**Six-axis welding robot arm, 20 kg class**

**Who and why**
- Small fabrication shops and the integrators who equip them order from our catalogue. They want one floor-mounted arm that welds one week and loads parts the next.
- They have no robot technicians. Wear parts must be ordinary catalogue items.

**Performance**
- Payload 20 kg, centre of mass up to 100 mm ahead of the tool face and 100 mm to the side.
- When welding: a torch of up to 5 kg, plus a 15 kg wire feeder riding on the arm.
- Reach 1.9 m from the first axis to the wrist centre, rounded as in catalogues.
- Joint speeds, floor to tool: 120, 146, 140, 280, 300 and 360°/s.
- Slewing range at least 300°.
- Repeatability ±0.1 mm.

**Fits and interfaces**
- Tool face: ISO 9409-1-50-4-M6.
- Floor: existing plinths, 550 mm square, four M20 anchors on a 416 mm square.
- Wire feeder: four M8 screws on 145 × 64 mm.
- Our present control cabinet: six 200 V servo outputs, 24 V, one power and one signal plug, both size 24B.

**Safety and surroundings**
- Holds its pose when power fails.
- Slewing, shoulder and elbow travel physically limited if the control fails (ISO 10218-1).
- Indoors, 0 to 45 °C, with spatter and grinding dust. No cable exposed to spatter.

**Mass**
- At most 320 kg, for a half-tonne shop hoist.

**Volume and cost**
- 300 a year.
- Works cost at most 12,000 euros, without cabinet.

# The design

**What the outstretched arm asks of each joint**

The worst static case is the arm held level with the payload at its offset limit. I set the links at 770 mm from shoulder to elbow and 865 mm along the forearm, with the forearm's axis 235 mm above the elbow. The shoulder stands 230 mm ahead of the slewing axis and 680 mm up. Reach is 230 + 770 + √(865² + 235²) = 1,896 mm.

The tool face is 160 mm beyond the wrist centre, so the load sits √(260² + 100²) = 279 mm from it. I estimate 46 kg for the upper arm, 38 for the elbow, 20 for the forearm and 6 for the wrist. The shoulder then holds (46 × 0.39 + 38 × 0.85 + 20 × 1.46 + 6 × 1.72 + 20 × 1.95) × 9.81 = 1,260 N m. The same sum gives about 450 N m at the elbow and 59 at the wrist bend. The last axis needs 20 × 9.81 × 0.1 = 20 N m.

**A drive at each joint, and no balancer**

A parallel linkage could keep the elbow drive down on the turret. That drive weighs 18 kg, so moving it saves 18 × 9.81 × 0.77 = 136 N m of the 1,260. The price is a rod, more bearings and a smaller elbow swing. A 4 kW motor at 156 to 1 gives 1,600 N m rated, so neither linkage nor balancing spring is needed.

The upper arm is one hollow beam on the near side of the shoulder. A fork would need a second bearing. The elbow brings the forearm back over the centre line, so the 84 kg beyond the upper arm hang about 80 mm from the shoulder reducer's middle: 66 N m at rest with the wrist straight, against its 4,000.

**Reducers that have almost no play**

One arcminute at 1.9 m is 0.55 mm, five times the repeatability allowed. That rules out ordinary planetary gearboxes. The first three axes get cycloidal units, whose main bearings also carry the links. The wrist gets strain-wave units with crossed roller bearings.

| Axis | Motor | Ratio | Needed at rest | Rated / peak |
|---|---|---|---|---|
| 1 | 1.5 kW | 147 | none | 560 / 1,690 N m |
| 2 | 4 kW | 156 | 1,260 | 1,600 / 3,790 |
| 3 | 1.2 kW | 153 | 450 | 490 / 1,480 |
| 4 | 600 W | 100 | 59 | 95 / 285 |
| 5 | 400 W | 80 | 59 | 63 / 137 |
| 6 | 200 W | 80 | 20 | 34 / 74 |

Axis 1 works against inertia, about 245 kg m² outstretched. Its peak torque gives 7 rad/s², so full speed takes at least 0.3 s. At the required speeds the motors turn at 2,940 to 4,850 rpm, with axes 5 and 6 moving together, under their limit of 5,000. Spring-applied brakes hold the pose: 20 N m × 156 = 3,120 N m at the shoulder and 8 × 153 = 1,224 at the elbow.

**Slewing with the cables through the middle**

A motor on the slewing axis would force the cables round the outside. I put it 120 mm aside. A 24-tooth pinion drives a 96-tooth centre gear on a hollow reducer, and the harness rises through a 54 mm sleeve. The gears' backlash, 0.2 mm at 96 mm radius, shrinks by 36.75 and returns as 0.11 mm at full reach. That alone takes up half of the ±0.1 mm band.

**A slim wrist driven by belts**

Wrist motors behind the elbow would need concentric shafts through the forearm. Motors 5 and 6 weigh 3 kg together, and carrying them in the forearm costs the elbow only about 17 N m. Two toothed belts are far cheaper, so the cost aim decides. From a motor pulley without flanges, a slack belt would slide off and leave its axis without a brake. Each therefore has an inner flange, and its end washer, 56 mm across and screwed on after the belt, is the outer one. Axis 5 has its reducer in the far prong and a support bearing in the near one. Axis 6 goes through a pair of spiral mitre gears into the nose. Motor 4 sits in the elbow barrel, behind its hollow reducer and off the axis, and goes in from the front with gears and case as one cartridge.

**Iron below, aluminium above**

The base is grey iron: its mass costs no drive torque. It has an 8 mm drum wall and six 10 mm ribs under the deck. The links above it are castings of A356, heat-treated to T6. The upper arm casting weighs about 22 kg; with the same walls in iron it would weigh 59 and add 140 N m at the shoulder.

Steel plates under the shoulder screws and washers at the elbow spread the preload. Friction carries the torque: twelve M12 at 45 kN give 6,300 N m at the shoulder, and six M14 at 60 kN give 3,200 at the elbow, with a friction of 0.15 and against peaks of 3,790 and 1,480. A dowel in a radial slot clocks each joint without fighting its pilot.

**Processes for 300 a year**

At this volume, dies for a one-metre arm are hard to pay back, so the links, rear cone, cable entry, belt covers and switch hood are sand-cast. They carry draft and 3 mm of stock on machined faces. Motor and reducer seats at shoulder and elbow are cut in one set-up, so they share an axis. The stop dog is ductile iron. The gear case, bearing cap, cable sleeves and tool flange are turned. The connector box is laser-cut, folded and welded sheet. The slewing and axis 4 gears are hobbed, case-hardened and ground in their bores or on their seats. Motors, reducers, belts, pulleys, mitre gears, bearings, seals and buffers are bought.

**Cables that twist instead of wrapping**

Three looms meet at plugs in the turret and the barrel, so a worn section can be replaced alone. The first lies in a slack loop inside the base, where 1.1 m takes up 170°, or 155° a metre. A 46 mm conduit bridges shoulder and elbow in two free loops and runs inside the upper arm. The third loom turns back in the rear cone and takes up axis 4's twist over 0.8 m. On the open turret, and from the elbow's glands to motor 3, the cables would lie bare to spatter. There, sleeves of silicone-coated glass fibre are closed round them once they are plugged in. Two lithium cells behind a lid on the connector plate keep the encoders counting.

**Stopping when the control does not**

Polyurethane buffers land 0.5 to 6° beyond the controlled travel on axes 1 to 3. On axis 1, a proximity switch senses a cam from 150° onward. There the cabinet must drop the brakes if the axis turns faster than 30°/s. The wrist axes have software limits only.

**Assembly and service**

The slewing reducer goes into the turret, which is lowered onto the base and bolted from below. Shoulder drive, upper arm, elbow, axis 4 cartridge, forearm, wrist and belts follow. Each loom goes in before the parts that close over it. The greased rooms of axes 1 to 4 and of the mitre gears each have a filler and an outlet. Belts are tightened with a jack screw under the side covers. Gauge pins zero the axes.

**Check against the brief**

- **Payload:** met at rest by calculation on every axis. Margins are thin at the elbow (450 of 490 N m) and the wrist bend (59 of 63), and rest on estimated masses. The parts must be weighed, and lightened if they exceed them.
- **Torch and feeder:** met; this loads shoulder and elbow less than the full payload at the tool, as the feeder's pads lie 0.36 m from the elbow's axis and that load 1.18 m.
- **Reach:** met as rounded, 1,896 mm.
- **Speeds:** met by ratio. Axes 2 to 6 run above the motors' rated 3,000 rpm at full speed, so sustained duty is to be tested.
- **Slewing:** met, 340°.
- **Repeatability:** not shown. The reducers' lost motion has to be added to the slewing gears' 0.11 mm, and those gears cut with less backlash if the band is exceeded; then to be tested.
- **Interfaces:** met for tool face (four M6 on 50 mm), anchors (416 mm square), feeder (145 × 64 mm) and plugs (24B). The foot is 494 mm square; the connector box overhangs the plinth at the back. The cabinet's currents are open: the buyer has to confirm 24 A rated and 54 A peak for axis 2, 3.6 A at 24 V for the brakes, the pin layout and the speed monitor.
- **Holding pose:** met by the brakes while the belts are whole, since those of axes 5 and 6 act through a belt. Axis 5 holds 1.5 × 80 = 120 N m against 59. An interval for changing the belts has to be set.
- **Travel limits:** missed on all three axes. Buffers are fitted, but they are not sized for a failed control. Landing on axis 1 at 30°/s brings about 34 J, but only while the cabinet's speed monitor works; without it, full speed brings 0.5 × 245 × 2.09² = 535 J. The shoulder has no such speed limit: outstretched at 146°/s it brings 0.5 × 171 × 2.55² = 556 J onto one 30 mm buffer, which may not stop it. The elbow at 140°/s brings about 0.5 × 43 × 2.44² = 128 J onto a 22 mm one. The rotors, geared up about 150 times, add to all three sums. Each axis needs crushable stops that halt it once from full speed, against its motor and weight and without the monitor, and are then replaced. Their size and the strength of the dog, ribs and lugs have to be worked out, and may cost some travel.
- **Spatter, dust and temperature:** met for spatter on the cables, since the loops between links run in conduit and the open stretches at turret and elbow in sleeves. Sealing, conduit life and temperature are to be tested.
- **Mass:** estimated at 277 kg without cables and grease, which leaves them 43 of the 320; met if the scale agrees.
- **Wear parts:** met for belts, bearings, seals and buffers; missed for the gears of axes 1 and 4 and for the looms, which are made for this arm. Will the buyer accept these as spares that we keep in stock? The reducers follow catalogue sizes, but some of their hole patterns and lengths are still to be agreed with the maker.
- **Cost:** not costed. Quotes have to be summed against the 12,000 euros before release. Sand castings, belts and catalogue drives serve it.

Some weak spots remain. At the shoulder's peak torque, the tilting moment on reducer 1 is worst with the arm stretched upward. The starting arm, of 1,260 / 9.81 = 128 kg m, then also pushes at the shoulder, 0.41 m above the reducer, and its 130 kg stand 0.23 m ahead: an estimated 3,790 × (1 + 0.41 × 128 / 171) + 130 × 9.81 × 0.23 = 5,250 N m. That would exceed its working 3,920 and rely on the doubled emergency rating. In normal work the amplifier is therefore set to hold the shoulder to 2,400 N m, which brings 3,430 by the same sum and makes its starts slower; the links have to be weighed to confirm it. Motor 6 must turn whenever axis 5 moves, so the control must couple them. The near lifting eye has only about 1 mm of room to turn, so the 65 mm cut round it must be widened. The forearm casting may hold small voids, so first castings need X-raying.

The model that follows leaves out the cable sleeves, which are soft and put on by hand, and doesn't have the crushable stops yet. Those stops hold up its release, and so do the quotes and the buyer's answers about spares and the cabinet.

design.py (build123d, millimetres) builds the pieces and their assembly, and ends with product, the parts list, where each made piece names the folder of its shop programs. Its other words: bodies: what moves as one, the first standing still; joins: how the copies of a body hold; joints: a tree, each at 0 in the pose drawn; couples: gears, screws, belts and cables; cables: drawn only; order: each copy with the way it comes from, and how far; show: about six seconds of the product at work; stands: false if it is held, hung or bolted down; mounted: what a wall, door or bench holds; carries: the load of its use; yearly: how many are made in a year; spec: the ratings, loads, sizes and flows of such a product; drives: what moves each axis; tools: tool points with their payload; unit: two parts of one bought reducer or screw. Part 1 of 5:

FILE: design.py
"""Six-axis welding and handling arm: 20 kg at 1.9 m."""

import math
from collections import namedtuple
from functools import cache

from build123d import *


# ---------------------------------------------------------------- axes
SHOULDER_X, SHOULDER_Z = 230, 680  # axis 2 from axis 1 and from the floor
ARM_L = 770  # axis 2 to axis 3
ELBOW_RISE = 235  # axis 3 to axis 4
FOREARM_L = 865  # along axis 4 to the wrist centre
WRIST_L = 160  # wrist centre to the tool face
LEAN = 28.3  # the upper arm leans back; the forearm stands square to it

WORLD = Location()
ARM = Pos(SHOULDER_X, 0, SHOULDER_Z) * Rot(0, -LEAN, 0)
ELBOW = ARM * Pos(0, 0, ARM_L)
FOREARM = ELBOW * Pos(0, 0, ELBOW_RISE)
WRIST = FOREARM * Pos(FOREARM_L, 0, 0)

# ---------------------------------------------------------------- shop standards
STOCK = 3  # on the machined faces of castings
DRAFT = 1.5
LEAD_IN = 0.6  # chamfer on seats and spigots
SLIP = 0.04  # the play of an h7 spigot in its H7 seat
ZERO_PIN, WRIST_ZERO_PIN = 6, 5  # each axis is zeroed by a gauge pin through two reamed holes, with the upper arm upright and all else as drawn
PRESS, LIGHT_PRESS, FLOAT = 0.02, 0.012, 0.6  # the interference of a bearing ring (m5); of one under 40 across; the end room of a ring that slides
DOWEL_PRESS = 0.02  # the hole that grips a diamond pin is reamed this much under size (P7)
CORD, GROOVE_DEEP, GROOVE_WIDE = 2, 1.5, 2.65  # the small O-rings: squeezed by a quarter, in a groove filled to four fifths
END_GAP = 0.2  # beside a piece that an O-ring holds against its shoulder
RUN = 0.45  # radial gap between the turning parts of a bought unit
PITCH = {3: 0.5, 4: 0.7, 5: 0.8, 6: 1, 8: 1.25, 10: 1.5, 12: 1.75, 14: 2, 16: 2}
CLEAR = {3: 3.4, 4: 4.5, 5: 5.5, 6: 6.6, 8: 9, 10: 11, 12: 13.5, 14: 15.5}
HEAD = {3: (5.5, 2.5), 4: (7, 3), 5: (8.5, 4), 6: (10, 5), 8: (13, 6), 10: (16, 8), 12: (18, 10), 14: (21, 12)}  # ISO 4762: across, key
CENTRE = [(0, 0)]
UP = (Align.CENTER, Align.CENTER, Align.MIN)


# Planes that look out of a face. Near is the side of the upper arm.
def top(z, x=0, y=0):
    return Plane((x, y, z), (1, 0, 0), (0, 0, 1))


def under(z, x=0, y=0):
    return Plane((x, y, z), (1, 0, 0), (0, 0, -1))


def near(y, x=0, z=0):
    return Plane((x, y, z), (1, 0, 0), (0, -1, 0))


def far(y, x=0, z=0):
    return Plane((x, y, z), (1, 0, 0), (0, 1, 0))


def front(x, z=0, y=0):
    return Plane((x, y, z), (0, 1, 0), (1, 0, 0))


def rear(x, z=0, y=0):
    return Plane((x, y, z), (0, 1, 0), (-1, 0, 0))


def polar(r, angle):
    return r * math.cos(math.radians(angle)), r * math.sin(math.radians(angle))


def ring(pcd, count, start=0, skip=()):
    return [polar(pcd / 2, start + 360 * k / count) for k in range(count) if k not in skip]


def grid(width, height, x=0, y=0):
    return [(x + i * width / 2, y + j * height / 2) for i, j in ((-1, -1), (1, -1), (1, 1), (-1, 1))]


def box(x0, x1, y0, y1, r=0):
    return [(x0, y0, r), (x1, y0, r), (x1, y1, r), (x0, y1, r)]


def both_sides(half):
    """A whole outline from its right half."""
    return [*half, *((-x, *rest) for x, *rest in reversed(half))]


def stadium(x0, x1, r):
    return box(x0 - r, x1 + r, -r, r, r)


def sector(r0, r1, a0, a1):
    """A part of a ring, between two angles."""
    middle, half = (a0 + a1) / 2, math.radians(a1 - a0) / 2
    return [polar(r0, a0), (*polar(r0 / math.cos(half), middle), r0), polar(r0, a1), polar(r1, a1), (*polar(r1 / math.cos(half), middle), r1), polar(r1, a0)]


def radial(r, angle, z):
    """A plane that looks away from the z axis."""
    return Plane((*polar(r, angle), z), (0, 0, 1), (*polar(1, angle), 0))


def notch(spot, angle, width, length):
    """A slot that runs out from a screw's place."""
    (c, s), r = polar(1, angle), width / 2
    return [(spot[0] + u * c - v * s, spot[1] + u * s + v * c, r) for u, v, _ in box(-r, length, -r, r)]


def widened(spots, r):
    """The outline that runs round a convex group of spots at a distance r."""
    corners = []
    for before, spot, after in zip(spots[-1:] + spots[:-1], spots, spots[1:] + spots[:1]):
        u, v = (Vector(before) - Vector(spot)).normalized(), (Vector(after) - Vector(spot)).normalized()
        p = Vector(spot) - (u + v).normalized() * (r / math.sin(math.radians(u.get_angle(v)) / 2))
        corners.append((p.X, p.Y, r))
    return corners


def facing(plane):
    """The plane that looks into the same face."""
    return Plane(plane.origin, plane.x_dir, -plane.z_dir)


def flipped(spots):
    """The same places, seen from the other side of a wall."""
    return [(x, -y, *r) for x, y, *r in spots]


def edges_of(corners):
    """Lines (a, b, None) and arcs (a, b, centre) round corners (x, y) or (x, y, radius)."""
    turns = []
    for before, corner, after in zip(corners[-1:] + corners[:-1], corners, corners[1:] + corners[:1]):
        p, r = Vector(corner[:2]), corner[2] if len(corner) > 2 else 0
        u, v = (Vector(before[:2]) - p).normalized(), (Vector(after[:2]) - p).normalized()
        half = math.radians(u.get_angle(v)) / 2
        turns.append((p + u * (r / math.tan(half)), p + v * (r / math.tan(half)), p + (u + v).normalized() * (r / math.sin(half))) if r else (p, p, None))
    edges = [e for turn, after in zip(turns, turns[1:] + turns[:1]) for e in (turn, (turn[1], after[0], None))]
    return [e for e in edges if (e[1] - e[0]).length > 1e-5]


def outline(plane, corners):
    with BuildSketch(plane) as sketch:
        with BuildLine():
            for a, b, c in edges_of(corners):
                Line(a, b) if c is None else ThreePointArc(a, c + ((a + b) / 2 - c).normalized() * (a - c).length, b)
        make_face()
    return sketch.sketch


def prism(plane, corners, height, taper=0, mode=Mode.ADD):
    extrude(outline(plane, corners), amount=height, dir=plane.z_dir, taper=taper, mode=mode)


def across(corners, y_near, y_far, taper=DRAFT):
    """A side outline drawn both ways from the parting at y = 0."""
    prism(near(0), corners, -y_near, taper)
    prism(far(0), flipped(corners), y_far, taper)


def spin(profile, plane=Plane.XY, mode=Mode.ADD):
    """Revolves corners (radius, height) about the plane's normal."""
    revolve(outline(Plane(plane.origin, plane.x_dir, -plane.y_dir), profile), Axis(plane.origin, plane.z_dir), mode=mode)


def posts(plane, spots, d, height, taper=0, mode=Mode.ADD):
    with Locations(*[plane.location * Pos(*spot) for spot in spots]):
        if taper:
            Cone(d / 2, d / 2 - height * math.tan(math.radians(taper)), height, align=UP, mode=mode)
        else:
            Cylinder(d / 2, height, align=UP, mode=mode)


def stepped(outside, inside=(), lead=LEAD_IN):
    """A turned profile from steps (diameter, from, to), every outside corner chamfered."""
    points = [(d / 2, z) for d, *ends in outside for z in ends]
    points += [(d / 2, z) for d, *ends in reversed(inside) for z in reversed(ends)] or [(0, points[-1][1]), (0, points[0][1])]
    profile = []
    for a, p, b in zip(points[-1:] + points[:-1], points, points[1:] + points[:1]):
        u, v = Vector(a) - Vector(p), Vector(b) - Vector(p)
        if p[0] and u.cross(v).Z < 0 and min(u.length, v.length) > 2.2 * lead > 0:
            profile += [tuple(Vector(p) + w.normalized() * lead)[:2] for w in (u, v)]
        else:
            profile.append(p)
    return profile


# Machined features. Each lies in a plane that looks toward the tool, and clears what stands up to `above` over it.
Holes = namedtuple("Holes", "note plane spots d depth kind pitch through above", defaults=("drill", 0, False, 0))
Seat = namedtuple("Seat", "note plane d depth cored above fit spots lead", defaults=(0, STOCK, False, CENTRE, True))
LeadIn = namedtuple("LeadIn", "note plane d spots", defaults=(CENTRE,))
Pocket = namedtuple("Pocket", "note plane corners depth above band", defaults=(0, STOCK, 0))
Facing = namedtuple("Facing", "note plane corners above band", defaults=(STOCK, 0))


def tapped(note, plane, spots, size, depth, through=False, pitch=None, above=0):
    return Holes(note, plane, spots, size, depth, "tap", pitch or PITCH[size], through, above)


def drilled(note, plane, spots, d, depth, through=True, above=0):
    return Holes(note, plane, spots, d, depth, "drill", 0, through, above)


def reamed(note, plane, spots, d, depth, through=False):
    return Holes(note, plane, spots, d, depth, "ream", 0, through)


def machine(cuts):
    for cut in cuts:
        depth = getattr(cut, "depth", 0)
        if isinstance(cut, (Pocket, Facing)):
            prism(cut.plane.offset(-depth), cut.corners, depth + cut.above, mode=Mode.SUBTRACT)
        elif not isinstance(cut, LeadIn):
            posts(cut.plane.offset(-depth), cut.spots, cut.d, depth + cut.above, mode=Mode.SUBTRACT)
        if isinstance(cut, LeadIn) or isinstance(cut, Seat) and cut.fit and cut.lead:
            posts(cut.plane.offset(-LEAD_IN), cut.spots, cut.d, LEAD_IN, -45, Mode.SUBTRACT)


def turned(profile, cuts=()):
    with BuildPart() as part:
        spin(profile)
        machine(cuts)
    return part.part


def hollowed(outside, room):
    with BuildPart() as casting:
        add(outside)
        add(room, mode=Mode.SUBTRACT)
    return casting.part


def machined(casting, cuts):
    with BuildPart() as part:
        add(casting)
        machine(cuts)
    return part.part


# ---------------------------------------------------------------- keys, DIN 6885 A: every hub is keyed, and an end screw draws it against a shoulder
Key = namedtuple("Key", "width length deep rise")
LARGE_KEY, MOTOR_KEY, SHAFT_KEY, GEAR_KEY = Key(6, 25, 3.5, 2.8), Key(5, 20, 3, 2.3), Key(3, 16, 1.8, 1.4), Key(3, 10, 1.8, 1.4)


def key_outline(key):
    return box(-key.length / 2, key.length / 2, -key.width / 2, key.width / 2, key.width / 2)


def key_seat(shaft, key, z):
    return Pocket("keyway", radial(shaft / 2 - key.deep, 0, z), key_outline(key), 0, key.deep + 0.2)


def keyway(bore, key, z0, z1):
    prism(top(z0), box(0, bore / 2 + key.rise, -key.width / 2, key.width / 2), z1 - z0, mode=Mode.SUBTRACT)


# ---------------------------------------------------------------- servo motors, each with brake and absolute encoder
Frame = namedtuple("Frame", "side pilot nose pcd screw flange shaft out brake cap cap_d plug plug_h shoulder key end_screw")
FRAME_130 = Frame(130, 110, 6, 145, 8, 14, 22, 50, 46, 38, 94, 34, 30, 7, LARGE_KEY, 6)
FRAME_110 = Frame(110, 95, 5, 130, 8, 14, 19, 40, 42, 34, 84, 30, 28, 7, LARGE_KEY, 6)
FRAME_60 = Frame(60, 50, 3, 70, 5, 7, 14, 30, 32, 24, 48, 18, 12, 4, MOTOR_KEY, 5)
Motor = namedtuple("Motor", "frame length watts brake grams")
MOTORS = {1: Motor(FRAME_130, 210, 1500, 15, 8600), 2: Motor(FRAME_130, 275, 4000, 20, 15200), 3: Motor(FRAME_110, 190, 1200, 8, 6200), 4: Motor(FRAME_60, 150, 600, 2, 2100), 5: Motor(FRAME_60, 126, 400, 1.5, 1700), 6: Motor(FRAME_60, 110, 200, 1.5, 1300)}


def motor_holes(frame):
    return ring(frame.pcd, 4, 45)


def motor_seat(axis, face, wall):
    """A large motor's pilot, the O-ring at its mouth, and blind holes for its screws. On axes 2 and 3 the pilot is cut through the reducer's seat, in one set-up with it."""
    frame = MOTORS[axis].frame
    mouth = face.offset(-GROOVE_DEEP)
    return [Seat(f"pilot of motor {axis}", face if axis == 1 else facing(face.offset(-wall)), frame.pilot, wall, cored=frame.pilot - 2 * STOCK, above=1, fit=True, lead=False),
            Seat(f"O-ring of motor {axis}", face, frame.pilot + 2 * GROOVE_WIDE, GROOVE_DEEP, cored=frame.pilot - 2 * STOCK, above=0), LeadIn(f"pilot of motor {axis}", mouth, frame.pilot),
            tapped(f"screws of motor {axis}", face, motor_holes(frame), frame.screw, 13)]


def plug_z(axis):
    """Where the power plug and the encoder plug stand along a motor."""
    frame, length = MOTORS[axis][:2]
    return frame.cap + frame.brake - length + 0.8 * frame.plug, frame.cap / 2 - length


def shaft_end_hole(frame):
    return tapped("end screw", top(frame.out), CENTRE, frame.end_screw, 3 * frame.end_screw)


def motor_key_seat(frame):
    return key_seat(frame.shaft, frame.key, frame.out - frame.key.length / 2 - 4)


def motor_section(frame, z):
    with BuildSketch(top(z)) as section:
        RectangleRounded(frame.side, frame.side, frame.side / 12)
        with Locations(*grid(frame.side, frame.side)):  # relief for the screws and their key
            corner = frame.side - frame.pcd * math.sqrt(0.5) + HEAD[frame.screw][0] + 2
            RectangleRounded(corner, corner, frame.screw / 2, mode=Mode.SUBTRACT)
    return section.sketch


@cache
def make_motor_stator(axis):
    frame, length = MOTORS[axis][:2]
    back = frame.cap + frame.brake - length
    with BuildPart() as stator:
        prism(under(0), box(-frame.side / 2, frame.side / 2, -frame.side / 2, frame.side / 2, frame.side / 12), frame.flange)
        extrude(motor_section(frame, back), amount=-back - frame.flange)
        spin(stepped([(frame.pilot - SLIP, -1, frame.nose)]))
        with Locations(*[(k * frame.side / 9, side * frame.side / 2, back / 2) for k in range(-2, 3) for side in (-1, 1)]):  # cooling grooves
            Box(frame.side / 24, frame.side / 20, -back - 3 * frame.flange, mode=Mode.SUBTRACT)
        prism(front(frame.side / 2, plug_z(axis)[0]), box(-frame.plug / 2, frame.plug / 2, -frame.plug / 2, frame.plug / 2, 3), frame.plug_h)
        posts(top(back + frame.flange), CENTRE, frame.side / 2 + 2 * RUN, -back - 2.5 * frame.flange, mode=Mode.SUBTRACT)  # air gap
        machine([drilled("shaft", top(frame.nose), CENTRE, frame.shaft + 4 + 2 * RUN, length), drilled("flange", top(0), motor_holes(frame), CLEAR[frame.screw], frame.flange)])
    return stator.part


@cache
def make_motor_brake(axis):
    frame, length = MOTORS[axis][:2]
    with BuildPart() as brake:
        extrude(motor_section(frame, frame.cap - length), amount=frame.brake)
        posts(top(frame.cap + frame.brake / 2 - length - RUN), CENTRE, 0.6 * frame.side + 2 * RUN, 4 + 2 * RUN, mode=Mode.SUBTRACT)  # room of the disc
        posts(top(-length), CENTRE, frame.shaft + 4 + 2 * RUN, length, mode=Mode.SUBTRACT)
    return brake.part


@cache
def make_motor_encoder(axis):
    frame, length = MOTORS[axis][:2]
    r, side = frame.cap_d / 2, 0.4 * frame.plug
    with BuildPart() as cap:
        spin([(0, 0), (r, 0, 4), (r, frame.cap), (r - 3, frame.cap), (r - 3, frame.cap / 2), (0, frame.cap / 2)], top(-length))
        prism(front(r - 2.5, plug_z(axis)[1]), box(-side, side, -side, side, 3), frame.side / 2 + frame.plug_h - r + 2.5)
    return cap.part


@cache
def make_motor_rotor(axis):
    frame, length = MOTORS[axis][:2]
    disc, back, journal = frame.cap + frame.brake / 2 - length, frame.cap + frame.brake - length, frame.shaft + 4
    code, magnets = frame.cap / 2 + 2 - length, (back + frame.flange + RUN, -1.5 * frame.flange - RUN)
    with BuildPart() as rotor:
        spin(stepped([(frame.cap_d / 2, code, code + 2), (journal, code + 2, disc), (0.6 * frame.side, disc, disc + 4), (journal, disc + 4, magnets[0]), (frame.side / 2, *magnets),
                      (journal, magnets[1], frame.shoulder), (frame.shaft - 0.02, frame.shoulder, frame.out)], lead=0.5))
        machine([motor_key_seat(frame), shaft_end_hole(frame)])
    return rotor.part


# ---------------------------------------------------------------- spur gears
Gear = namedtuple("Gear", "module teeth z0 z1")
PRESSURE_ANGLE, BACKLASH = 20, 0.05  # each wheel gives this share of its module


def half_tooth(module, teeth, r, backlash):
    """The angle from a tooth's middle to its flank at radius r."""
    alpha = math.radians(PRESSURE_ANGLE)
    roll = math.acos(min(module * teeth / 2 * math.cos(alpha) / r, 1))
    return math.degrees((math.pi * module / 2 - backlash) / (module * teeth) + math.tan(alpha) - alpha - math.tan(roll) + roll)


def cut_teeth(gear):
    m, z = gear[:2]
    pitch = m * z / 2
    start, root = max(pitch - 0.9 * m, pitch * math.cos(math.radians(PRESSURE_ANGLE))), pitch - 1.25 * m
    flank = [(r, 180 / z - half_tooth(m, z, r, BACKLASH * m)) for r in (start + (pitch + 1.1 * m - start) * k / 4 for k in range(5))]
    floor = flank[0][1] - math.degrees(0.3 * m / root)
    with BuildSketch(top(gear.z0)) as gap:
        with BuildLine():
            for side in (1, -1):
                Spline([polar(r, side * a) for r, a in flank])
                ThreePointArc(polar(start, side * flank[0][1]), polar(root + 0.1 * m, side * (floor + 0.65 * (flank[0][1] - floor))), polar(root, side * floor))
            Line(polar(root, floor), polar(root, -floor))
            Line(polar(*flank[-1]), polar(flank[-1][0], -flank[-1][1]))
        make_face()
    extrude([Rot(0, 0, 360 * (k + 0.5) / z) * gap.sketch.face() for k in range(z)], amount=gear.z1 - gear.z0, dir=(0, 0, 1), mode=Mode.SUBTRACT)


def tip_d(gear):
    return gear.module * (gear.teeth + 2)


# ---------------------------------------------------------------- cycloidal reducers of axes 1 to 3
# z = 0 is the seat of the case's flange; the pilot lies below it, the carrier's face above.
Cycloid = namedtuple("Cycloid", "size ratio rated moment od flange pilot back carrier out bore screw bolts grams")
CYCLOID = {1: Cycloid(120, 36.75, 1176, 3920, 250, 22, 199, 24, 176, 46, 85, 10, ring(233, 16, 11.25, skip=(0, 15)), 19500),
           2: Cycloid(160, 156, 1600, 4000, 280, 21, 240, 54, 204, 50, 44, 10, ring(260, 16, 11.25), 24000),
           3: Cycloid(80, 153, 784, 1735, 222, 18, 190, 39, 160, 45, 40, 8, ring(206, 16, 11.25), 11800)}
CLUSTERS = (30, 150, 270)  # where the shoulder's screws gather
CLUSTER = ((84, -16), (84, 0), (84, 16), (61, 0))  # radius and angle of each screw in one of them
CARRIER_BOLTS = {1: (12, ring(142, 9)),
                 2: (12, [polar(r, a + off) for a in CLUSTERS for r, off in CLUSTER]),
                 3: (14, [(side * x, z) for side in (-1, 1) for x, z in ((52, -34), (55, 0), (52, 34))])}
CARRIER_DOWEL = {1: [polar(71, 20)], 2: [polar(60, 330)], 3: [(16, -60)]}
GREASE_PORTS = {1: [polar(71, 220)], 2: [polar(88, 113), polar(86, 226)], 3: [(12, 54), (-22, -60)]}
DOWEL_D, DOWEL_L, DOWEL_ROOM = 10, 24, 2  # a carrier's dowel has this room each way along its slot
CARRIER_SEAL, PORT_SEAL = {1: 100, 2: 50, 3: 50}, 9  # O-rings in the output face keep the grease from the screw holes
O_RING, O_GROOVE, O_RING_Z = 3, (2.5, 4), -7  # cord; the groove's depth and width; its place on the pilot
MOTOR_Y = 3  # the motor faces of axes 2 and 3
SEAT_Y = {2: -80, 3: -85}  # the seats of their reducers
INPUT_WEB = 10  # between the motor's shaft and the head of its end screw


def carrier_holes(axis):
    size, spots = CARRIER_BOLTS[axis]
    return tapped("output screws", top(CYCLOID[axis].out), spots, size, 26)


def dowel_slot(axis, face):
    """The slot points at the axis: the pilot centres the carrier, and the dowel only clocks it."""
    (x, y), = flipped(CARRIER_DOWEL[axis])
    angle, width = math.degrees(math.atan2(y, x)), DOWEL_D + SLIP
    return Pocket(f"dowel slot of axis {axis}", face, notch(polar(math.hypot(x, y) - DOWEL_ROOM, angle), angle, width, width / 2 + 2 * DOWEL_ROOM), DOWEL_L / 2 + 1, 0)


@cache
def make_cycloid_case(axis):
    c = CYCLOID[axis]
    groove, bore = (O_RING_Z - O_GROOVE[1] / 2, O_RING_Z + O_GROOVE[1] / 2), c.carrier + 2 * RUN
    return turned(stepped([(c.pilot - 4, -c.back, -14), (c.pilot - SLIP, -14, groove[0]), (c.pilot - 2 * O_GROOVE[0], *groove), (c.pilot - SLIP, groove[1], 0), (c.od, 0, c.flange), (c.pilot - 6, c.flange, c.flange + 10)],
                          [(bore, -c.back, -6 + RUN), (bore - 16, -6 + RUN, 12 - RUN), (bore, 12 - RUN, c.flange + 10)], 0.5),  # the pin ring, between the two main bearings
                  [drilled("case screws", top(c.flange), c.bolts, CLEAR[c.screw], c.flange)])


@cache
def make_cycloid_carrier(axis):
    c = CYCLOID[axis]
    bore = [(c.bore, -c.back, 14), (28 + 2 * RUN, 14, 36), (c.bore - 4, 36, c.out)] if axis > 1 else [(c.bore, -c.back, 10), (71, 10, c.out)]
    ports = GREASE_PORTS[axis]
    with BuildPart() as carrier:
        spin(stepped([(c.carrier, -c.back, -6), (c.carrier - 16, -6, 12), (c.carrier - SLIP, 12, c.out)], bore))
        machine([carrier_holes(axis), reamed("dowel", top(c.out), CARRIER_DOWEL[axis], DOWEL_D, DOWEL_L / 2), *(drilled("grease way", top(c.out), [port], 6, c.out + c.back) for port in ports)])
        for d, spot in [(CARRIER_SEAL[axis], CENTRE[0]), *((PORT_SEAL, port) for port in ports)]:
            spin(box(d / 2, d / 2 + GROOVE_WIDE, -GROOVE_DEEP, 0), top(c.out, *spot), Mode.SUBTRACT)
    return carrier.part


@cache
def make_input_gear(axis):
    """Supplied with the reducer, bored and keyed for the motor; z = 0 is the motor's face."""
    frame, tip = MOTORS[axis].frame, MOTOR_Y - SEAT_Y[axis] + 36
    with BuildPart() as gear:
        spin(stepped([(frame.shaft + 16, frame.shoulder + 1, frame.out + 4), (24, frame.out + 4, tip - 22), (28, tip - 22, tip)],
                     [(frame.shaft, frame.shoulder + 1, frame.out), (CLEAR[frame.end_screw], frame.out, frame.out + INPUT_WEB), (13, frame.out + INPUT_WEB, tip)], 0.3))
        keyway(frame.shaft, frame.key, frame.shoulder, frame.out)
    return gear.part


# ---------------------------------------------------------------- axis 1: centre gear, pinion and cable sleeve
SEAT_1_Z = 272  # the turret lies on the reducer's case
DECK_Z = SEAT_1_Z - CYCLOID[1].out  # and its carrier on the base
WHEEL_1_Z, MOTOR_1_Z, MOTOR_1_ANGLE = 306, 348, 50
WHEEL_1, PINION_1 = Gear(2, 96, 0, 16), Gear(2, 24, 23, 50.5)
MOTOR_1_R = (WHEEL_1.teeth + PINION_1.teeth) * WHEEL_1.module / 2
MOTOR_1_XY = polar(MOTOR_1_R, MOTOR_1_ANGLE)
WHEEL_1_BORE, WHEEL_1_PILOT, WHEEL_1_BOLTS = 66, 112, ring(100, 6)
WHEEL_1_BEARING, WHEEL_1_BEARING_Z = (80, 100, 10), 20
SLEEVE_1_D, SLEEVE_1_BORE, SLEEVE_1_Z, SLEEVE_1_COLLAR = 60, 54, (196, 356), (66, 4)
SLEEVE_1_SEAT, SEAL_1 = SLEEVE_1_D + 0.07, (SLEEVE_1_D, 80, 8)
REDUCER_1 = Plane((0, 0, SEAT_1_Z), (*polar(1, MOTOR_1_ANGLE), 0), (0, 0, -1))  # x points to the motor
DECK = Plane((0, 0, DECK_Z), REDUCER_1.x_dir, (0, 0, 1))

INPUT_1_HOLES = tapped("centre gear screws", top(2), WHEEL_1_BOLTS, 5, 10)
WHEEL_1_PROFILE = stepped([(tip_d(WHEEL_1), 0, WHEEL_1.z1), (WHEEL_1_BEARING[0] + 6, WHEEL_1.z1, WHEEL_1_BEARING_Z), (WHEEL_1_BEARING[0] + PRESS, WHEEL_1_BEARING_Z, WHEEL_1_BEARING_Z + WHEEL_1_BEARING[2])],
                          [(WHEEL_1_PILOT, 0, 2), (WHEEL_1_BORE, 2, WHEEL_1_BEARING_Z + WHEEL_1_BEARING[2])])
WHEEL_1_CUTS = [drilled("screw holes", top(WHEEL_1.z1), WHEEL_1_BOLTS, CLEAR[5], WHEEL_1.z1 - 2)]
PINION_1_PROFILE = stepped([(36, FRAME_130.shoulder, PINION_1.z0), (tip_d(PINION_1), PINION_1.z0, PINION_1.z1)], [(FRAME_130.shaft, FRAME_130.shoulder, PINION_1.z1)], 0.5)
SLEEVE_1_PROFILE = stepped([(SLEEVE_1_SEAT, SLEEVE_1_Z[0], DECK_Z - SLEEVE_1_COLLAR[1]), (SLEEVE_1_COLLAR[0], DECK_Z - SLEEVE_1_COLLAR[1], DECK_Z), (SLEEVE_1_D, DECK_Z, SLEEVE_1_Z[1])], [(SLEEVE_1_BORE, *SLEEVE_1_Z)], 1)


def make_cycloid_input():
    """The hollow input of reducer 1; z = 0 is the underside of the centre gear."""
    return turned(stepped([(CYCLOID[1].bore - 2 * RUN, -43, -9), (WHEEL_1_PILOT - SLIP, -9, 2)], [(WHEEL_1_BORE, -43, 2)], 0.4), [INPUT_1_HOLES])


def make_centre_gear():
    with BuildPart() as wheel:
        spin(WHEEL_1_PROFILE)
        machine(WHEEL_1_CUTS)
        cut_teeth(WHEEL_1)
    return wheel.part


def make_axis_1_pinion():
    with BuildPart() as pinion:
        spin(PINION_1_PROFILE)
        keyway(FRAME_130.shaft, FRAME_130.key, 0, PINION_1.z1)
        cut_teeth(PINION_1)
    return pinion.part


def make_axis_1_sleeve():
    return turned(SLEEVE_1_PROFILE)


# ---------------------------------------------------------------- base
FOOT, FOOT_T, ANCHORS = 492, 22, grid(416, 416)
DRUM_R, DRUM_TOP_R, DRUM_H, DRUM_WALL = 244, 239.5, 276, 8
DECK_T, DECK_TOP, HUB_R, HUB_Z, HUB_RIM = 14, 218, 97, 200, 5  # the deck that carries reducer 1
BASE_RIBS, BASE_RIB_T, BASE_RIB_Z = 6, 10, 154  # they run from a collar under the hub to the drum, and carry the tilting moment
DUCT_X, DUCT_W, DUCT_FLANGE, DUCT_MID = -260, 270, (300, 212, 21), 135  # the flange of the connector box: width, height, depth
DUCT_WINDOW = box(-100, 100, -65, 75, 20)
STOP_Z, STOP_TOP = (243, 288), 296  # the stop block has a broad root; its head rises to take a buffer's whole face, and its sides lie parallel to that face
STOP_ROOT, STOP_W = [(-284, STOP_Z[0], 3), (-258, STOP_Z[0]), (-258, 230), (-236, 230), (-236, 275), (-263, 275), (-263, STOP_Z[1], 2), (-284, STOP_Z[1], 3)], 70
STOP_HEAD, STOP_STEP_X = [(-280, -20), (-284, -20), (-284, -13, 5), (-326, -18, 3), (-326, 18, 3), (-284, 13, 5), (-284, 20), (-280, 20)], -291
BOX_FACE, BOX_POSTS, EARTH_SPOT = rear(DUCT_X, DUCT_MID), grid(256, 170), [(122, 0)]
SWITCH_R, CAM_W, CAM_ANGLE = 200, 12, 30  # the travel switch passes 2 above its cam, from 150 degrees on
ZERO_1, ZERO_1_Z = (0, 218), 262
DRAIN_THREAD, HUB_DRAIN = (12, 1), flipped(GREASE_PORTS[1])  # old grease leaves reducer 1 through its carrier, the hub and a tube to the connector plate

BASE_CUTS = [
    Facing("foot", under(0), box(-FOOT / 2 - 5, FOOT / 2 + 5, -FOOT / 2 - 5, FOOT / 2 + 5), band=50),
    Seat("seat of the carrier screws", under(HUB_Z), 2 * HUB_R - 16, 0, cored=SLEEVE_1_BORE),
    reamed("floor dowel holes", under(0), [(160, 225), (-160, -225)], 12, FOOT_T, True),
    drilled("anchor holes for M20", under(0), ANCHORS, 22, FOOT_T),
    Seat("anchor seats", top(FOOT_T), 40, 1, above=0.5, spots=ANCHORS),
    Pocket("weep slot", under(0), box(-8, 8, -FOOT / 2 - 14, 22 - DRUM_R, 7), 4, 0),
    Seat("switch cam", top(DRUM_H), 2 * SWITCH_R + CAM_W + 8, 0, cored=2 * SWITCH_R - CAM_W),
    Seat("zero boss", top(ZERO_1_Z, *ZERO_1), 16, 0, above=1.5),
    reamed("zero pin", top(ZERO_1_Z), [ZERO_1], ZERO_PIN, 12),
    Seat("hub face", DECK.offset(HUB_RIM), 2 * HUB_R + 4, 0, cored=CYCLOID[1].carrier - 2 * STOCK),
    Seat("carrier seat", DECK.offset(HUB_RIM), CYCLOID[1].carrier, HUB_RIM, cored=SLEEVE_1_BORE, above=0, fit=True),
    Seat("room for the sleeve's collar", DECK, SLEEVE_1_COLLAR[0] + 1, SLEEVE_1_COLLAR[1], cored=SLEEVE_1_BORE, above=0),
    Seat("sleeve bore", DECK.offset(-SLEEVE_1_COLLAR[1]), SLEEVE_1_D, DECK_Z - SLEEVE_1_COLLAR[1] - HUB_Z + 1, cored=SLEEVE_1_BORE, above=0, fit=True),
    drilled("carrier screw holes", DECK, flipped(CARRIER_BOLTS[1][1]), CLEAR[12], DECK_Z - HUB_Z),
    dowel_slot(1, DECK),
    drilled("grease way", DECK, HUB_DRAIN, 6, DECK_Z - HUB_Z - 10),
    tapped("grease outlet", REDUCER_1.offset(SEAT_1_Z - HUB_Z), GREASE_PORTS[1], DRAIN_THREAD[0], 10, pitch=DRAIN_THREAD[1]),
    Seat("bare seat of the earth lug", BOX_FACE, 32, 1, above=0.5, spots=[(x, y + 8) for x, y in EARTH_SPOT]),
    tapped("earth screw", BOX_FACE.offset(-1), EARTH_SPOT, 6, 13),
]
DRAINS = ring(340, 2 * BASE_RIBS, 15)  # they also hold it on the mill
CLAMP, CLAMP_SCREWS = (16, 64, 80), [(-22, -70), (22, -70)]  # it grips the harness where its slack loop begins, and is reached through the box
HARNESS_Y, HARNESS_Z, CLAMP_X = 55, 105, -192
CLAMP_SEAT = rear(CLAMP_X, HARNESS_Z, HARNESS_Y)
BASE_HOLES = [tapped("harness clamp", CLAMP_SEAT, CLAMP_SCREWS, 5, 11), drilled("drain holes", top(DECK_TOP), DRAINS, CLEAR[6], DECK_T), tapped("box standoffs", BOX_FACE, BOX_POSTS, 6, 14)]


@cache
def base_outside():
    inner, rim, seat = DRUM_TOP_R - DRUM_WALL, DECK_Z + HUB_RIM + STOCK, CYCLOID[1].carrier / 2 - STOCK
    width, height, depth = DUCT_FLANGE
    with BuildPart() as base:
        prism(top(-STOCK), box(-FOOT / 2 - 1, FOOT / 2 + 1, -FOOT / 2 - 1, FOOT / 2 + 1, 10), FOOT_T + STOCK, DRAFT)
        spin([(0, FOOT_T), (DRUM_R, FOOT_T), (DRUM_TOP_R, DRUM_H), (0, DRUM_H)])
        prism(top(FOOT_T), box(DUCT_X + 16, -150, -DUCT_W / 2 - 2, DUCT_W / 2 + 2), DUCT_MID + height / 2 - FOOT_T + 1, 1)
        prism(BOX_FACE.offset(-depth), box(-width / 2, width / 2, -height / 2, height / 2, 6), depth)
        prism(near(STOP_W / 2), STOP_ROOT, STOP_W)
        prism(top(STOP_Z[0]), STOP_HEAD, STOP_TOP - STOP_Z[0])
        prism(top(STOP_Z[1]), box(STOP_STEP_X, -270, -STOP_W, STOP_W), 20, mode=Mode.SUBTRACT)
        spin([(0, DRUM_H), (inner, DRUM_H), (inner - 1.5, DECK_TOP, 6), (HUB_R, DECK_TOP, 4), (HUB_R - 0.5, rim), (seat, rim), (seat - 0.3, DECK_Z + STOCK), (0, DECK_Z + STOCK)], mode=Mode.SUBTRACT)
        prism(top(DECK_TOP - 2), sector(SWITCH_R - CAM_W / 2 - 1.5, SWITCH_R + CAM_W / 2 + 1.5, -CAM_ANGLE - 0.5, CAM_ANGLE + 0.5), DRUM_H + STOCK - DECK_TOP + 2, DRAFT)
        prism(top(DECK_TOP - 2, *ZERO_1), box(-11, 11, -11, 19, 6), ZERO_1_Z + 1 - DECK_TOP + 2, DRAFT)
    return base.part


@cache
def base_room():
    low, high, roof = DRUM_R - DRUM_WALL, DRUM_TOP_R - DRUM_WALL + 1, DECK_TOP - DECK_T
    with BuildPart() as room:
        spin([(0, -10), (low, -10), (high, roof, 8), (HUB_R + 7, roof, 5), (HUB_R + 6, BASE_RIB_Z - 2, 2), (HUB_R - 4, BASE_RIB_Z - 2, 2), (HUB_R - 5, HUB_Z - STOCK, 2),
              (SLEEVE_1_BORE / 2, HUB_Z - STOCK), (SLEEVE_1_BORE / 2, DECK_Z + 10), (0, DECK_Z + 10)])
        for k in range(BASE_RIBS):
            rib = Plane((0, 0, 0), (*polar(1, 30 + 360 * k / BASE_RIBS), 0), (*polar(1, 360 * k / BASE_RIBS - 60), 0))
            prism(rib.offset(-BASE_RIB_T / 2), box(HUB_R, DRUM_R, BASE_RIB_Z, DECK_TOP), BASE_RIB_T, mode=Mode.SUBTRACT)
        prism(top(HARNESS_Z + CLAMP[2] - 20, CLAMP_X, HARNESS_Y), box(0, 16, -CLAMP[1] / 2, CLAMP[1] / 2, 3), DECK_TOP - HARNESS_Z - CLAMP[2] + 20, mode=Mode.SUBTRACT)
        prism(BOX_FACE.offset(-65), DUCT_WINDOW, 75)
    return room.part


def make_base():
    return machined(hollowed(base_outside(), base_room()), BASE_HOLES + BASE_CUTS)


# ---------------------------------------------------------------- connector box and battery board
# Two bent halves and the plate are seam-welded into a closed cover. Four standoffs set how far its rim squeezes the foam gasket.
BOX_W, BOX_H, BOX_T, BOX_BEND = 296, 208, 2, 4
STANDOFF_L, PLATE_T, GASKET_T, GASKET_W, GASKET_SQUEEZED = 80, 4, 6, 9, 4
BOX_DEPTH = STANDOFF_L - GASKET_SQUEEZED
PLATE_FACE = BOX_FACE.offset(STANDOFF_L)
PLATE_OUTLINE = box(-BOX_W / 2, BOX_W / 2, -BOX_H / 2, BOX_H / 2, BOX_BEND + BOX_T)
GASKET_OUTLINE, GASKET_WINDOW = (box(-DUCT_FLANGE[0] / 2 + inset, DUCT_FLANGE[0] / 2 - inset, -DUCT_FLANGE[1] / 2 + inset, DUCT_FLANGE[1] / 2 - inset, r) for inset, r in ((0, 6), (GASKET_W, 2)))
SOCKETS, SOCKET_CUTOUT, SOCKET_HOLES = [(88, 0), (28, 0)], (36, 112), (32, 130)  # heavy-duty connectors, size 24B: power, signals
SOCKET_SCREWS = [spot for x, y in SOCKETS for spot in grid(*SOCKET_HOLES, x, y)]
AIR_INLET, AIR_THREAD, DRAIN_OUTLET = [(-10, -40)], (10, 1), [(-10, 55)]
BOARD_W, BOARD_L, BOARD_T, BOARD_X, BOARD_LIFT, BOARD_HOLE = 76, 104, 1.6, -80, 10, 3.2
LID_GASKET_T, LID_GASKET_SQUEEZED = 1, 0.8
BOARD_HOLES = grid(BOARD_W - 10, BOARD_L - 10)
LID_OUTLINE, LID_SCREWS = box(-52, 52, -66, 66, 6), grid(90, 118)  # the board comes out on its lid, with the plugs left in
LID_OPENING = box(-BOARD_W / 2 - 2, BOARD_W / 2 + 2, -BOARD_L / 2 - 2, BOARD_L / 2 + 2, 3)
LID_WINDOW = [(BOARD_X + x, y, r) for x, y, r in LID_OPENING]
LID_CUTS = [tapped("board standoffs", top(PLATE_T), BOARD_HOLES, 3, PLATE_T, True)]
CELLS_X, CELL_Y = (-25, -5), 22  # the plus pins of the two cell holders
CELL_PEGS, CELL_PEG_D = [(x + u, CELL_Y + v) for x in CELLS_X for u, v in ((6, -2.75), (-6, -49.23))], 2.64  # Keystone 2460
BOARD_OUTLETS = [(27, 32.5 - 13 * k) for k in range(6)]  # one for each encoder
PLATE_CUTS = [tapped("connector screws", top(PLATE_T), SOCKET_SCREWS, 4, PLATE_T, True), tapped("lid screws", top(PLATE_T, BOARD_X), LID_SCREWS, 4, PLATE_T, True),
              tapped("air inlet", top(PLATE_T), AIR_INLET, AIR_THREAD[0], PLATE_T, True, AIR_THREAD[1]), tapped("grease outlet", top(PLATE_T), DRAIN_OUTLET, DRAIN_THREAD[0], PLATE_T, True, DRAIN_THREAD[1])]


def make_connector_box():
    """One of the two halves."""
    x, y = BOX_W / 2, BOX_H / 2
    with BuildPart() as half:
        prism(top(0), [(0, -y), (x, -y, BOX_BEND + BOX_T), (x, y, BOX_BEND + BOX_T), (0, y), (0, y - BOX_T), (x - BOX_T, y - BOX_T, BOX_BEND), (x - BOX_T, BOX_T - y, BOX_BEND), (0, BOX_T - y)], BOX_DEPTH)
    return half.part


def make_box_gasket():
    with BuildPart() as gasket:
        prism(top(0), GASKET_OUTLINE, GASKET_T)
        prism(top(0), GASKET_WINDOW, GASKET_T, mode=Mode.SUBTRACT)
    return gasket.part


def make_lid_gasket():
    with BuildPart() as gasket:
        prism(top(0), LID_OUTLINE, LID_GASKET_T)
        prism(top(0), LID_OPENING, LID_GASKET_T, mode=Mode.SUBTRACT)
        posts(top(0), LID_SCREWS, CLEAR[4], LID_GASKET_T, mode=Mode.SUBTRACT)
    return gasket.part


def socket_cutout(x, y):
    return box(x - SOCKET_CUTOUT[0] / 2, x + SOCKET_CUTOUT[0] / 2, y - SOCKET_CUTOUT[1] / 2, y + SOCKET_CUTOUT[1] / 2, 2)


def make_connector_plate():
    with BuildPart() as plate:
        prism(top(0), PLATE_OUTLINE, PLATE_T)
        for window in [LID_WINDOW, *(socket_cutout(*spot) for spot in SOCKETS)]:
            prism(top(0), window, PLATE_T, mode=Mode.SUBTRACT)
        posts(top(0), BOX_POSTS, CLEAR[6], PLATE_T, mode=Mode.SUBTRACT)
        machine(PLATE_CUTS)
    return plate.part


def make_battery_lid():
    with BuildPart() as lid:
        prism(top(0), LID_OUTLINE, PLATE_T)
        posts(top(0), LID_SCREWS, CLEAR[4], PLATE_T, mode=Mode.SUBTRACT)
        machine(LID_CUTS)
    return lid.part


def make_battery_board():
    with BuildPart() as board:
        Box(BOARD_W, BOARD_L, BOARD_T, align=UP)
        posts(top(0), BOARD_HOLES, BOARD_HOLE, BOARD_T, mode=Mode.SUBTRACT)
        posts(top(0), CELL_PEGS, CELL_PEG_D, BOARD_T, mode=Mode.SUBTRACT)
    return board.part


POWER_PINS = [(4, [(10 * x - 10, y) for x in range(3) for y in (-46, -34, -22)]), (2.5, [(7 * x - 10.5, 10 * y) for x in range(4) for y in range(5)])]
SIGNAL_PINS = [(1.6, [(5 * x - 12.5, 8.5 * y - 46.75) for x in range(6) for y in range(12)])]


def make_heavy_connector(pins, coding):
    with BuildPart() as socket:
        prism(top(0), box(-21.5, 21.5, -70, 70, 5), 4)
        prism(top(4), box(-21, 21, -60, 60, 4), 23)
        prism(under(0), box(-17, 17, -54, 54, 2), 16)  # the insert's crimp side
        prism(top(12), box(-17, 17, -56, 56, 2), 15, mode=Mode.SUBTRACT)
        for d, spots in pins:
            posts(top(12), spots, d, 9)
        prism(top(12), box(8 * coding - 2, 8 * coding + 2, 52, 57), 13)  # the coding rib
        posts(top(0), grid(*SOCKET_HOLES), CLEAR[4], 4, mode=Mode.SUBTRACT)
    return socket.part


# ---------------------------------------------------------------- turret
RIM_R, TUB_R, TURRET_WALL = 258, 225, 11
FLOOR = [(0, MOTOR_1_Z + STOCK), (104, MOTOR_1_Z + STOCK, 4), (114, 340, 4), (115, 316, 6), (150, 315), (RIM_R, 301, 4), (RIM_R, 290, 2), (252, 288), (252, 279, 1), (241, 279, 1),
         (238, 290, 5), (134, 302, 6), (131, SEAT_1_Z - STOCK), (0, SEAT_1_Z - STOCK)]
GEAR_ROOM = [(0, 260), (96, 260), (96, 287), (103, 292, 3), (103, 326, 3), (44, 326), (44, 334), (36, 334), (36, 360), (0, 360)]
CHEEK_Y, CHEEK_INNER_Y, FAR_CHEEK_Y, CHEEK_FOOT = -160, -60, 205, 303
CHEEK = [(-172, CHEEK_FOOT), (232, CHEEK_FOOT), (232, 411), (290, 497, 3), (240, 522), (90, 584), (31, 618, 6), (-9, 618, 3), (-9, 579, 8), (-172, 429, 8)]
CHEEK_ROOM = [(-161, CHEEK_FOOT - 5), (221, CHEEK_FOOT - 5), (221, 414), (268, 486, 8), (200, 520), (80, 575, 8), (2, 574, 8), (-161, 424, 8)]
CHEEK_PLAN = [(-200, -82), (-149, CHEEK_Y, 10), (400, CHEEK_Y), (400, FAR_CHEEK_Y), (-200, FAR_CHEEK_Y)]
FLARE = [(TUB_R, 382), (340, 440)]  # the near cheek grows out of the round tub
ARM_SWEEP_R = 172  # the cheeks clear the upper arm's disc
NEAR_EYE, FAR_EYE, CHEEK_TOP = (11, -142), (14, 182), 618  # it is hoisted folded, axis 2 at -22 and axis 3 at 75, with a third sling through the eye of the elbow
EYE_SEAT_Z, EYE_THREAD = 614, (16, 30)  # milled seats for eye bolts DIN 580 M16; the thread's size and depth
EYE_ROOM_D, EYE_ROOM_H, FAR_SEAT_D = 65, 40, 70  # the near eye's ring turns past the stop lug, and the far boss is faced all over
HOUSING_R, HOUSING_Y = 175, -112  # the shoulder housing and the face that it turns to the arm
HOUSING = [(0, 0), (HOUSING_R - 0.5, 0, 3), (HOUSING_R, -28, 5), (141, -56, 8), (134, -72, 8), (134, -109, 10), (92, -112), (90, -118), (0, -118)]
HOUSING_ROOM = [(0, 10), (138, 10), (138, -29), (117, -29), (117, -54), (123, -60, 4), (123, -95, 8), (52, -95), (52, -130), (0, -130)]
HOUSING_WEB = [(240, 515), (290, 490, 3), (376, 596), (330, 610)]
SADDLE, SADDLE_ANGLES = [(130, -2), (180, -2), (180, -52), (174, -58, 12), (134, -100), (130, -100)], (193, 290)  # the housing grows out of the cheek's whole width
ZERO_LUG, ZERO_LUG_Y, ZERO_2 = [(228, 820), (265, 820), (265, 872, 2), (228, 874, 2)], (-68, -86), (10, 187)

# A rib behind each end of the upper arm carries two buffers, which land on lugs of the turret and of the elbow housing just beyond the controller's limits.
# Angles count from upright, forward: those of the rib's two ends about its axis, and those of the arm against the other link when the buffers land.
Stop = namedtuple("Stop", "r width y top ends lands buffer")
STOPS = {2: Stop(194, 32, -107, -90, (-15, 24), (-77.5, 129), (30, 20, 8, 12)), 3: Stop(140, 24, -112.5, -101, (150, 214), (-77, 156), (22, 20, 6, 10))}
STOP_LUG_Y = -122


def landing(axis, end, r, behind=0):
    """A point of the face on which that end's buffer lands, seen from the near side."""
    stop, way = STOPS[axis], 2 * end - 1
    angle = 90 - stop.ends[end] - stop.lands[end]
    (x, z), (u, v) = polar(r, angle), polar(way * (stop.buffer[1] + behind), angle - 90)
    return x + u, z + v

BACK_LUG = [landing(2, 0, 140), (*landing(2, 0, 211), 3), (*landing(2, 0, 211, 31), 10), landing(2, 0, 226, 31), landing(2, 0, 226, 60), landing(2, 0, 140, 60)]
FRONT_LUG = [landing(2, 1, 165), (*landing(2, 1, 211), 3), landing(2, 1, 222, 58), landing(2, 1, 165, 58)]
FRONT_LUG_WAY = [polar(176, -35), (*polar(176 / math.cos(math.radians(17)), -52), 176), polar(176, -69), landing(2, 1, 175), landing(2, 1, 230), polar(230, -35)]
DUCT_5 = [(-69, 349, 4), (45, 348, 4), (100, 413, 4), (33, 480, 4), (-69, 416, 4)]  # the five-sided cable box
DUCT_5_ROOM = [(-60, 358, 16), (41, 357, 24), (86, 412, 20), (31, 467, 20), (-60, 411, 24)]
DUCT_5_Y, DUCT_5_SCREWS = -217, [(-62, 356), (42, 355), (90, 413), (32, 471), (-62, 412)]
DUCT_5_ROOT, DUCT_5_SPREAD = CHEEK_Y + 4, 1.6  # where its draft begins, and how much wider it is there
OUTLET = Plane(Plane((60, DUCT_5_ROOT, 453), (1, 0, -1), (1, 0, 1)).offset(DUCT_5_SPREAD).location * Rot(DRAFT, 0, 0) * Pos(0, -34))  # where the lower conduit leaves
OUTLET_BORE, OUTLET_HOLES = 36, grid(52, 36)
REAR_LUG, REAR_LUG_Z, HOOD_SCREWS, SWITCH_SEAT_Z = [(-262, -49, 18), (-166, -49), (-166, 49), (-262, 49, 18)], (295, 350), [(-216, -36), (-216, 36)], 316
DOG_FACE, DOG_SCREWS, DOG_DOWELS = front(262, 306), [(-38, 0), (38, 0)], [(-14, 0), (14, 0)]
WELL_DRAINS = [radial(TUB_R + 0.5, angle, 314) for angle in (22, 125)]
JUNCTION, JUNCTION_SCREWS = (40, 50), [(-12, -48), (12, -48)]  # the plug between the looms of base and arm: side, length
JUNCTION_SEAT = near(CHEEK_INNER_Y - TURRET_WALL, 10, 414)
MOTOR_1_FACE = Plane((*MOTOR_1_XY, MOTOR_1_Z), (*polar(1, MOTOR_1_ANGLE + 90), 0), (0, 0, 1))
MOTOR_2_FACE, SEAT_2 = far(MOTOR_Y, SHOULDER_X, SHOULDER_Z), near(SEAT_Y[2], SHOULDER_X, SHOULDER_Z)
GREASE_THREAD, GREASE_1 = (8, 1), [(-78, -20), (-40, 70)]  # inlet and vent
GREASE_2 = [(0, -79)]
YOKE_FEET, TURRET_EARTH = ring(124, 2, MOTOR_1_ANGLE + 90), top(MOTOR_1_Z + 7, -82, 22)  # of the upper harness clamp; the boss of the earth lead

TURRET_CUTS = [
    Seat("seat of reducer 1", REDUCER_1, 270, 0, cored=2 * GEAR_ROOM[1][0]),
    Seat("pilot of reducer 1", REDUCER_1, CYCLOID[1].pilot, 18, cored=2 * GEAR_ROOM[1][0], above=0, fit=True),
    Seat("face round the bearing", under(WHEEL_1_Z + WHEEL_1_BEARING_Z + 1), 116, 0, cored=88, above=1.5),
    Seat("bearing of the centre gear", under(WHEEL_1_Z + WHEEL_1_BEARING_Z + 1), WHEEL_1_BEARING[1], WHEEL_1_BEARING[2] - 1 + FLOAT, cored=72, above=0, fit=True),
    Seat("relief over the inner ring", under(WHEEL_1_Z + WHEEL_1_BEARING_Z + WHEEL_1_BEARING[2] + FLOAT), 94, 1.5, cored=72, above=0),
    tapped("case screws of reducer 1", REDUCER_1, CYCLOID[1].bolts, 10, 22),
    Pocket("seat of the stop dog", under(DOG_FACE.origin.Z - 14), box(DOG_FACE.origin.X, DOG_FACE.origin.X + 28, -66, 66, 11), 31, 0.5),
    Seat("seat of the zero pin", under(294, *ZERO_1), 14, 0),
    reamed("zero pin of axis 1", under(294, *ZERO_1), CENTRE, ZERO_PIN, 13.5, True),
    Seat("roof of the gear room", top(MOTOR_1_Z), 104, 0, cored=72),
    Pocket("face of motor 1", MOTOR_1_FACE, box(-66, 66, -66, 66, 12)),
    Seat("lip seal", top(MOTOR_1_Z), SEAL_1[1], 11, cored=72, above=0, fit=True),
    *motor_seat(1, MOTOR_1_FACE, 8),
    Seat("seats of the grease ports and the clamp", top(MOTOR_1_Z + STOCK), 22, STOCK, above=0.5, spots=GREASE_1 + YOKE_FEET),
    tapped("clamp screws", top(MOTOR_1_Z), YOKE_FEET, 5, 12),
    Seat("earth boss", TURRET_EARTH, 26, 0),
    tapped("earth screw", TURRET_EARTH, CENTRE, 6, 12),
    tapped("grease ports of axis 1", top(MOTOR_1_Z), GREASE_1, GREASE_THREAD[0], 22, True, GREASE_THREAD[1]),
    Seat("seat of the near lifting eye", top(EYE_SEAT_Z), EYE_ROOM_D, 0, above=EYE_ROOM_H, spots=[NEAR_EYE]),
    Seat("seat of the far lifting eye", top(EYE_SEAT_Z), FAR_SEAT_D, 0, above=CHEEK_TOP - EYE_SEAT_Z, spots=[FAR_EYE]),
    tapped("lifting eyes", top(EYE_SEAT_Z), [NEAR_EYE, FAR_EYE], *EYE_THREAD),
    Pocket("seat of the hood", top(REAR_LUG_Z[1]), box(-275, -176, -62, 62, 10)),
    Seat("seat of the switch", top(SWITCH_SEAT_Z, -SWITCH_R), 26, 0),
    tapped("travel switch", top(SWITCH_SEAT_Z, -SWITCH_R), CENTRE, 12, 25, True, 1),
    tapped("hood screws", top(REAR_LUG_Z[1]), HOOD_SCREWS, 5, 13),
    Seat("seat of reducer 2", near(HOUSING_Y, SHOULDER_X, SHOULDER_Z), CYCLOID[2].od + 2, SEAT_Y[2] - HOUSING_Y, cored=2 * HOUSING_ROOM[3][0], above=0.5),
    Seat("pilot of reducer 2", SEAT_2, CYCLOID[2].pilot, 28, cored=2 * HOUSING_ROOM[3][0], above=0, fit=True),
    tapped("case screws of reducer 2", SEAT_2, CYCLOID[2].bolts, 10, 22),
    Pocket("rim of the cable box", near(DUCT_5_Y), widened([corner[:2] for corner in DUCT_5], 10), band=45),
    tapped("cover screws", near(DUCT_5_Y), DUCT_5_SCREWS, 4, 10),
    reamed("zero pin of axis 2", near(ZERO_LUG_Y[1], SHOULDER_X, SHOULDER_Z), [ZERO_2], ZERO_PIN, ZERO_LUG_Y[0] - ZERO_LUG_Y[1], True),
    Seat("face of motor 2", MOTOR_2_FACE, 190, 0, cored=FRAME_130.pilot - 2 * STOCK),
    *motor_seat(2, MOTOR_2_FACE, 20),
    tapped("grease outlet of axis 2", MOTOR_2_FACE, GREASE_2, GREASE_THREAD[0], 20, True, GREASE_THREAD[1]),
]
TURRET_HOLES = [tapped("dog screws", DOG_FACE, DOG_SCREWS, 12, 27), reamed("dog dowels", DOG_FACE, DOG_DOWELS, DOWEL_D, DOWEL_L / 2),
                *(drilled("drain of the well", plane, CENTRE, 12, 14) for plane in WELL_DRAINS), tapped("junction screws", JUNCTION_SEAT, JUNCTION_SCREWS, 5, TURRET_WALL, True),
                drilled("cable outlet", OUTLET, CENTRE, OUTLET_BORE, 16), tapped("conduit flange screws", OUTLET, OUTLET_HOLES, 4, 8)]


def tub(plan_inset, r):
    """What the round tub and the near cheek's flare allow, seen from above."""
    with BuildPart() as limit:
        spin([(0, 280), (r, 280), (r, FLARE[0][1] + plan_inset / 2), (FLARE[1][0], FLARE[1][1] + plan_inset), (FLARE[1][0], 700), (0, 700)])
        with BuildSketch(top(280)):
            add(outline(top(0), CHEEK_PLAN))
            if plan_inset:
                offset(amount=-plan_inset, kind=Kind.INTERSECTION)
        extrude(amount=420, mode=Mode.INTERSECT)
    return limit.part


@cache
def turret_walls():
    with BuildPart() as cheek:
        prism(near(CHEEK_INNER_Y), CHEEK, CHEEK_INNER_Y - CHEEK_Y + 1, 1)
    with BuildPart() as round_part:
        prism(near(FAR_CHEEK_Y + 1), CHEEK, FAR_CHEEK_Y + 1 - CHEEK_INNER_Y)
        posts(top(280), CENTRE, 2 * TUB_R, 420, mode=Mode.INTERSECT)
    with BuildPart() as walls:
        add([cheek.part, round_part.part])
        add(tub(0, TUB_R), mode=Mode.INTERSECT)
        spin([(0, -10), (ARM_SWEEP_R + 3, -10), (ARM_SWEEP_R - 6, 370), (0, 370)], far(CHEEK_Y, SHOULDER_X, SHOULDER_Z), Mode.SUBTRACT)
    with BuildPart() as box_room:
        prism(near(CHEEK_INNER_Y - TURRET_WALL), CHEEK_ROOM, 120)
        add(tub(TURRET_WALL, TUB_R - TURRET_WALL), mode=Mode.INTERSECT)
        posts(far(CHEEK_Y, SHOULDER_X, SHOULDER_Z), CENTRE, 2 * (ARM_SWEEP_R + TURRET_WALL + 2), 120, mode=Mode.SUBTRACT)
    with BuildPart() as hollow:
        add(walls.part)
        add(box_room.part, mode=Mode.SUBTRACT)
        with BuildSketch(top(280)) as well:  # open between the cheeks, for motor 1 and the cables
            Circle(TUB_R - TURRET_WALL)
            add(outline(top(0), box(CHEEK[0][0] + TURRET_WALL, 300, CHEEK_INNER_Y, FAR_CHEEK_Y - TURRET_WALL, 12)), mode=Mode.INTERSECT)
        extrude(amount=420, mode=Mode.SUBTRACT)
        prism(near(CHEEK_INNER_Y + 5), box(-50, 60, 375, 465, 20), 25, mode=Mode.SUBTRACT)  # cable window
        prism(near(FAR_CHEEK_Y - 5), [(-7, 560), (35, 560), (35, CHEEK_TOP - 0.5), (-7, CHEEK_TOP - 0.5)], 43)  # boss of the far lifting eye
    return hollow.part


@cache
def turret_casting():
    shoulder = near(HOUSING_Y, SHOULDER_X, SHOULDER_Z)
    with BuildPart() as saddle:
        spin(SADDLE, shoulder)
        prism(shoulder.offset(-120), sector(100, 200, *SADDLE_ANGLES), 130, mode=Mode.INTERSECT)
    with BuildPart() as turret:
        add(turret_walls())
        spin(FLOOR)
        posts(MOTOR_1_FACE.offset(-52), CENTRE, 128, 52 + STOCK)
        posts(MOTOR_1_FACE.offset(-72), CENTRE, 84, 22)
        posts(MOTOR_1_FACE.offset(-42), motor_holes(FRAME_130), 28, 42 + STOCK)
        posts(TURRET_EARTH.offset(-10), CENTRE, 20, 10 + STOCK)
        spin(HOUSING, shoulder)
        prism(near(CHEEK_INNER_Y - 2), HOUSING_WEB, CHEEK_INNER_Y - 2 - HOUSING_Y - 0.5, 1)
        add(saddle.part)
        prism(near(STOP_LUG_Y + 35, SHOULDER_X, SHOULDER_Z), FRONT_LUG_WAY, 36, mode=Mode.SUBTRACT)
        for lug in (BACK_LUG, FRONT_LUG):
            prism(near(CHEEK_INNER_Y - 1, SHOULDER_X, SHOULDER_Z), lug, CHEEK_INNER_Y - 1 - STOP_LUG_Y)
        posts(shoulder, CENTRE, 2 * ARM_SWEEP_R, 20, mode=Mode.SUBTRACT)
        prism(near(-8), [(196, 480), (220, 480), (224, 560), (196, 560)], 56)  # the front wall rises to the housing
        for angle in (20, 90, 160):  # ribs behind the flange
            rib = Plane((SHOULDER_X, 0, SHOULDER_Z), (math.cos(math.radians(angle)), 0, math.sin(math.radians(angle))), (math.sin(math.radians(angle)), 0, -math.cos(math.radians(angle))))
            prism(rib.offset(-5), [(130, 12), (130, 86), (168, 86)], 10)
        prism(near(ZERO_LUG_Y[0]), ZERO_LUG, ZERO_LUG_Y[0] - ZERO_LUG_Y[1], DRAFT)
        prism(near(DUCT_5_ROOT), widened([corner[:2] for corner in DUCT_5], DUCT_5_SPREAD), DUCT_5_ROOT - DUCT_5_Y + STOCK, DRAFT)
        prism(top(REAR_LUG_Z[0]), REAR_LUG, REAR_LUG_Z[1] - REAR_LUG_Z[0] + STOCK)
        prism(DOG_FACE.offset(-46), box(-53, 53, -14, 16, 4), 46 + STOCK)
        spin(GEAR_ROOM, mode=Mode.SUBTRACT)
        spin([(0, -62), (31, -62, 5), (31, -45), (52, -44, 4), (52, 10), (0, 10)], MOTOR_1_FACE, Mode.SUBTRACT)  # room of the pinion
        spin(HOUSING_ROOM, shoulder, Mode.SUBTRACT)
        prism(near(CHEEK_Y + 15), DUCT_5_ROOM, 80, mode=Mode.SUBTRACT)
        prism(top(SWITCH_SEAT_Z + STOCK), box(-242, -184, -24, 24, 10), 40, mode=Mode.SUBTRACT)
        prism(rear(-155, 336), box(-12, 12, -9, 9, 6), 40, mode=Mode.SUBTRACT)  # way of the switch's cable
    return turret.part


def make_turret():
    return machined(turret_casting(), TURRET_CUTS + TURRET_HOLES)


COVER_T = 3


def make_turret_cover():
    with BuildPart() as cover:
        prism(top(0), DUCT_5, COVER_T)
        posts(top(0), DUCT_5_SCREWS, CLEAR[4], COVER_T, mode=Mode.SUBTRACT)
    return cover.part
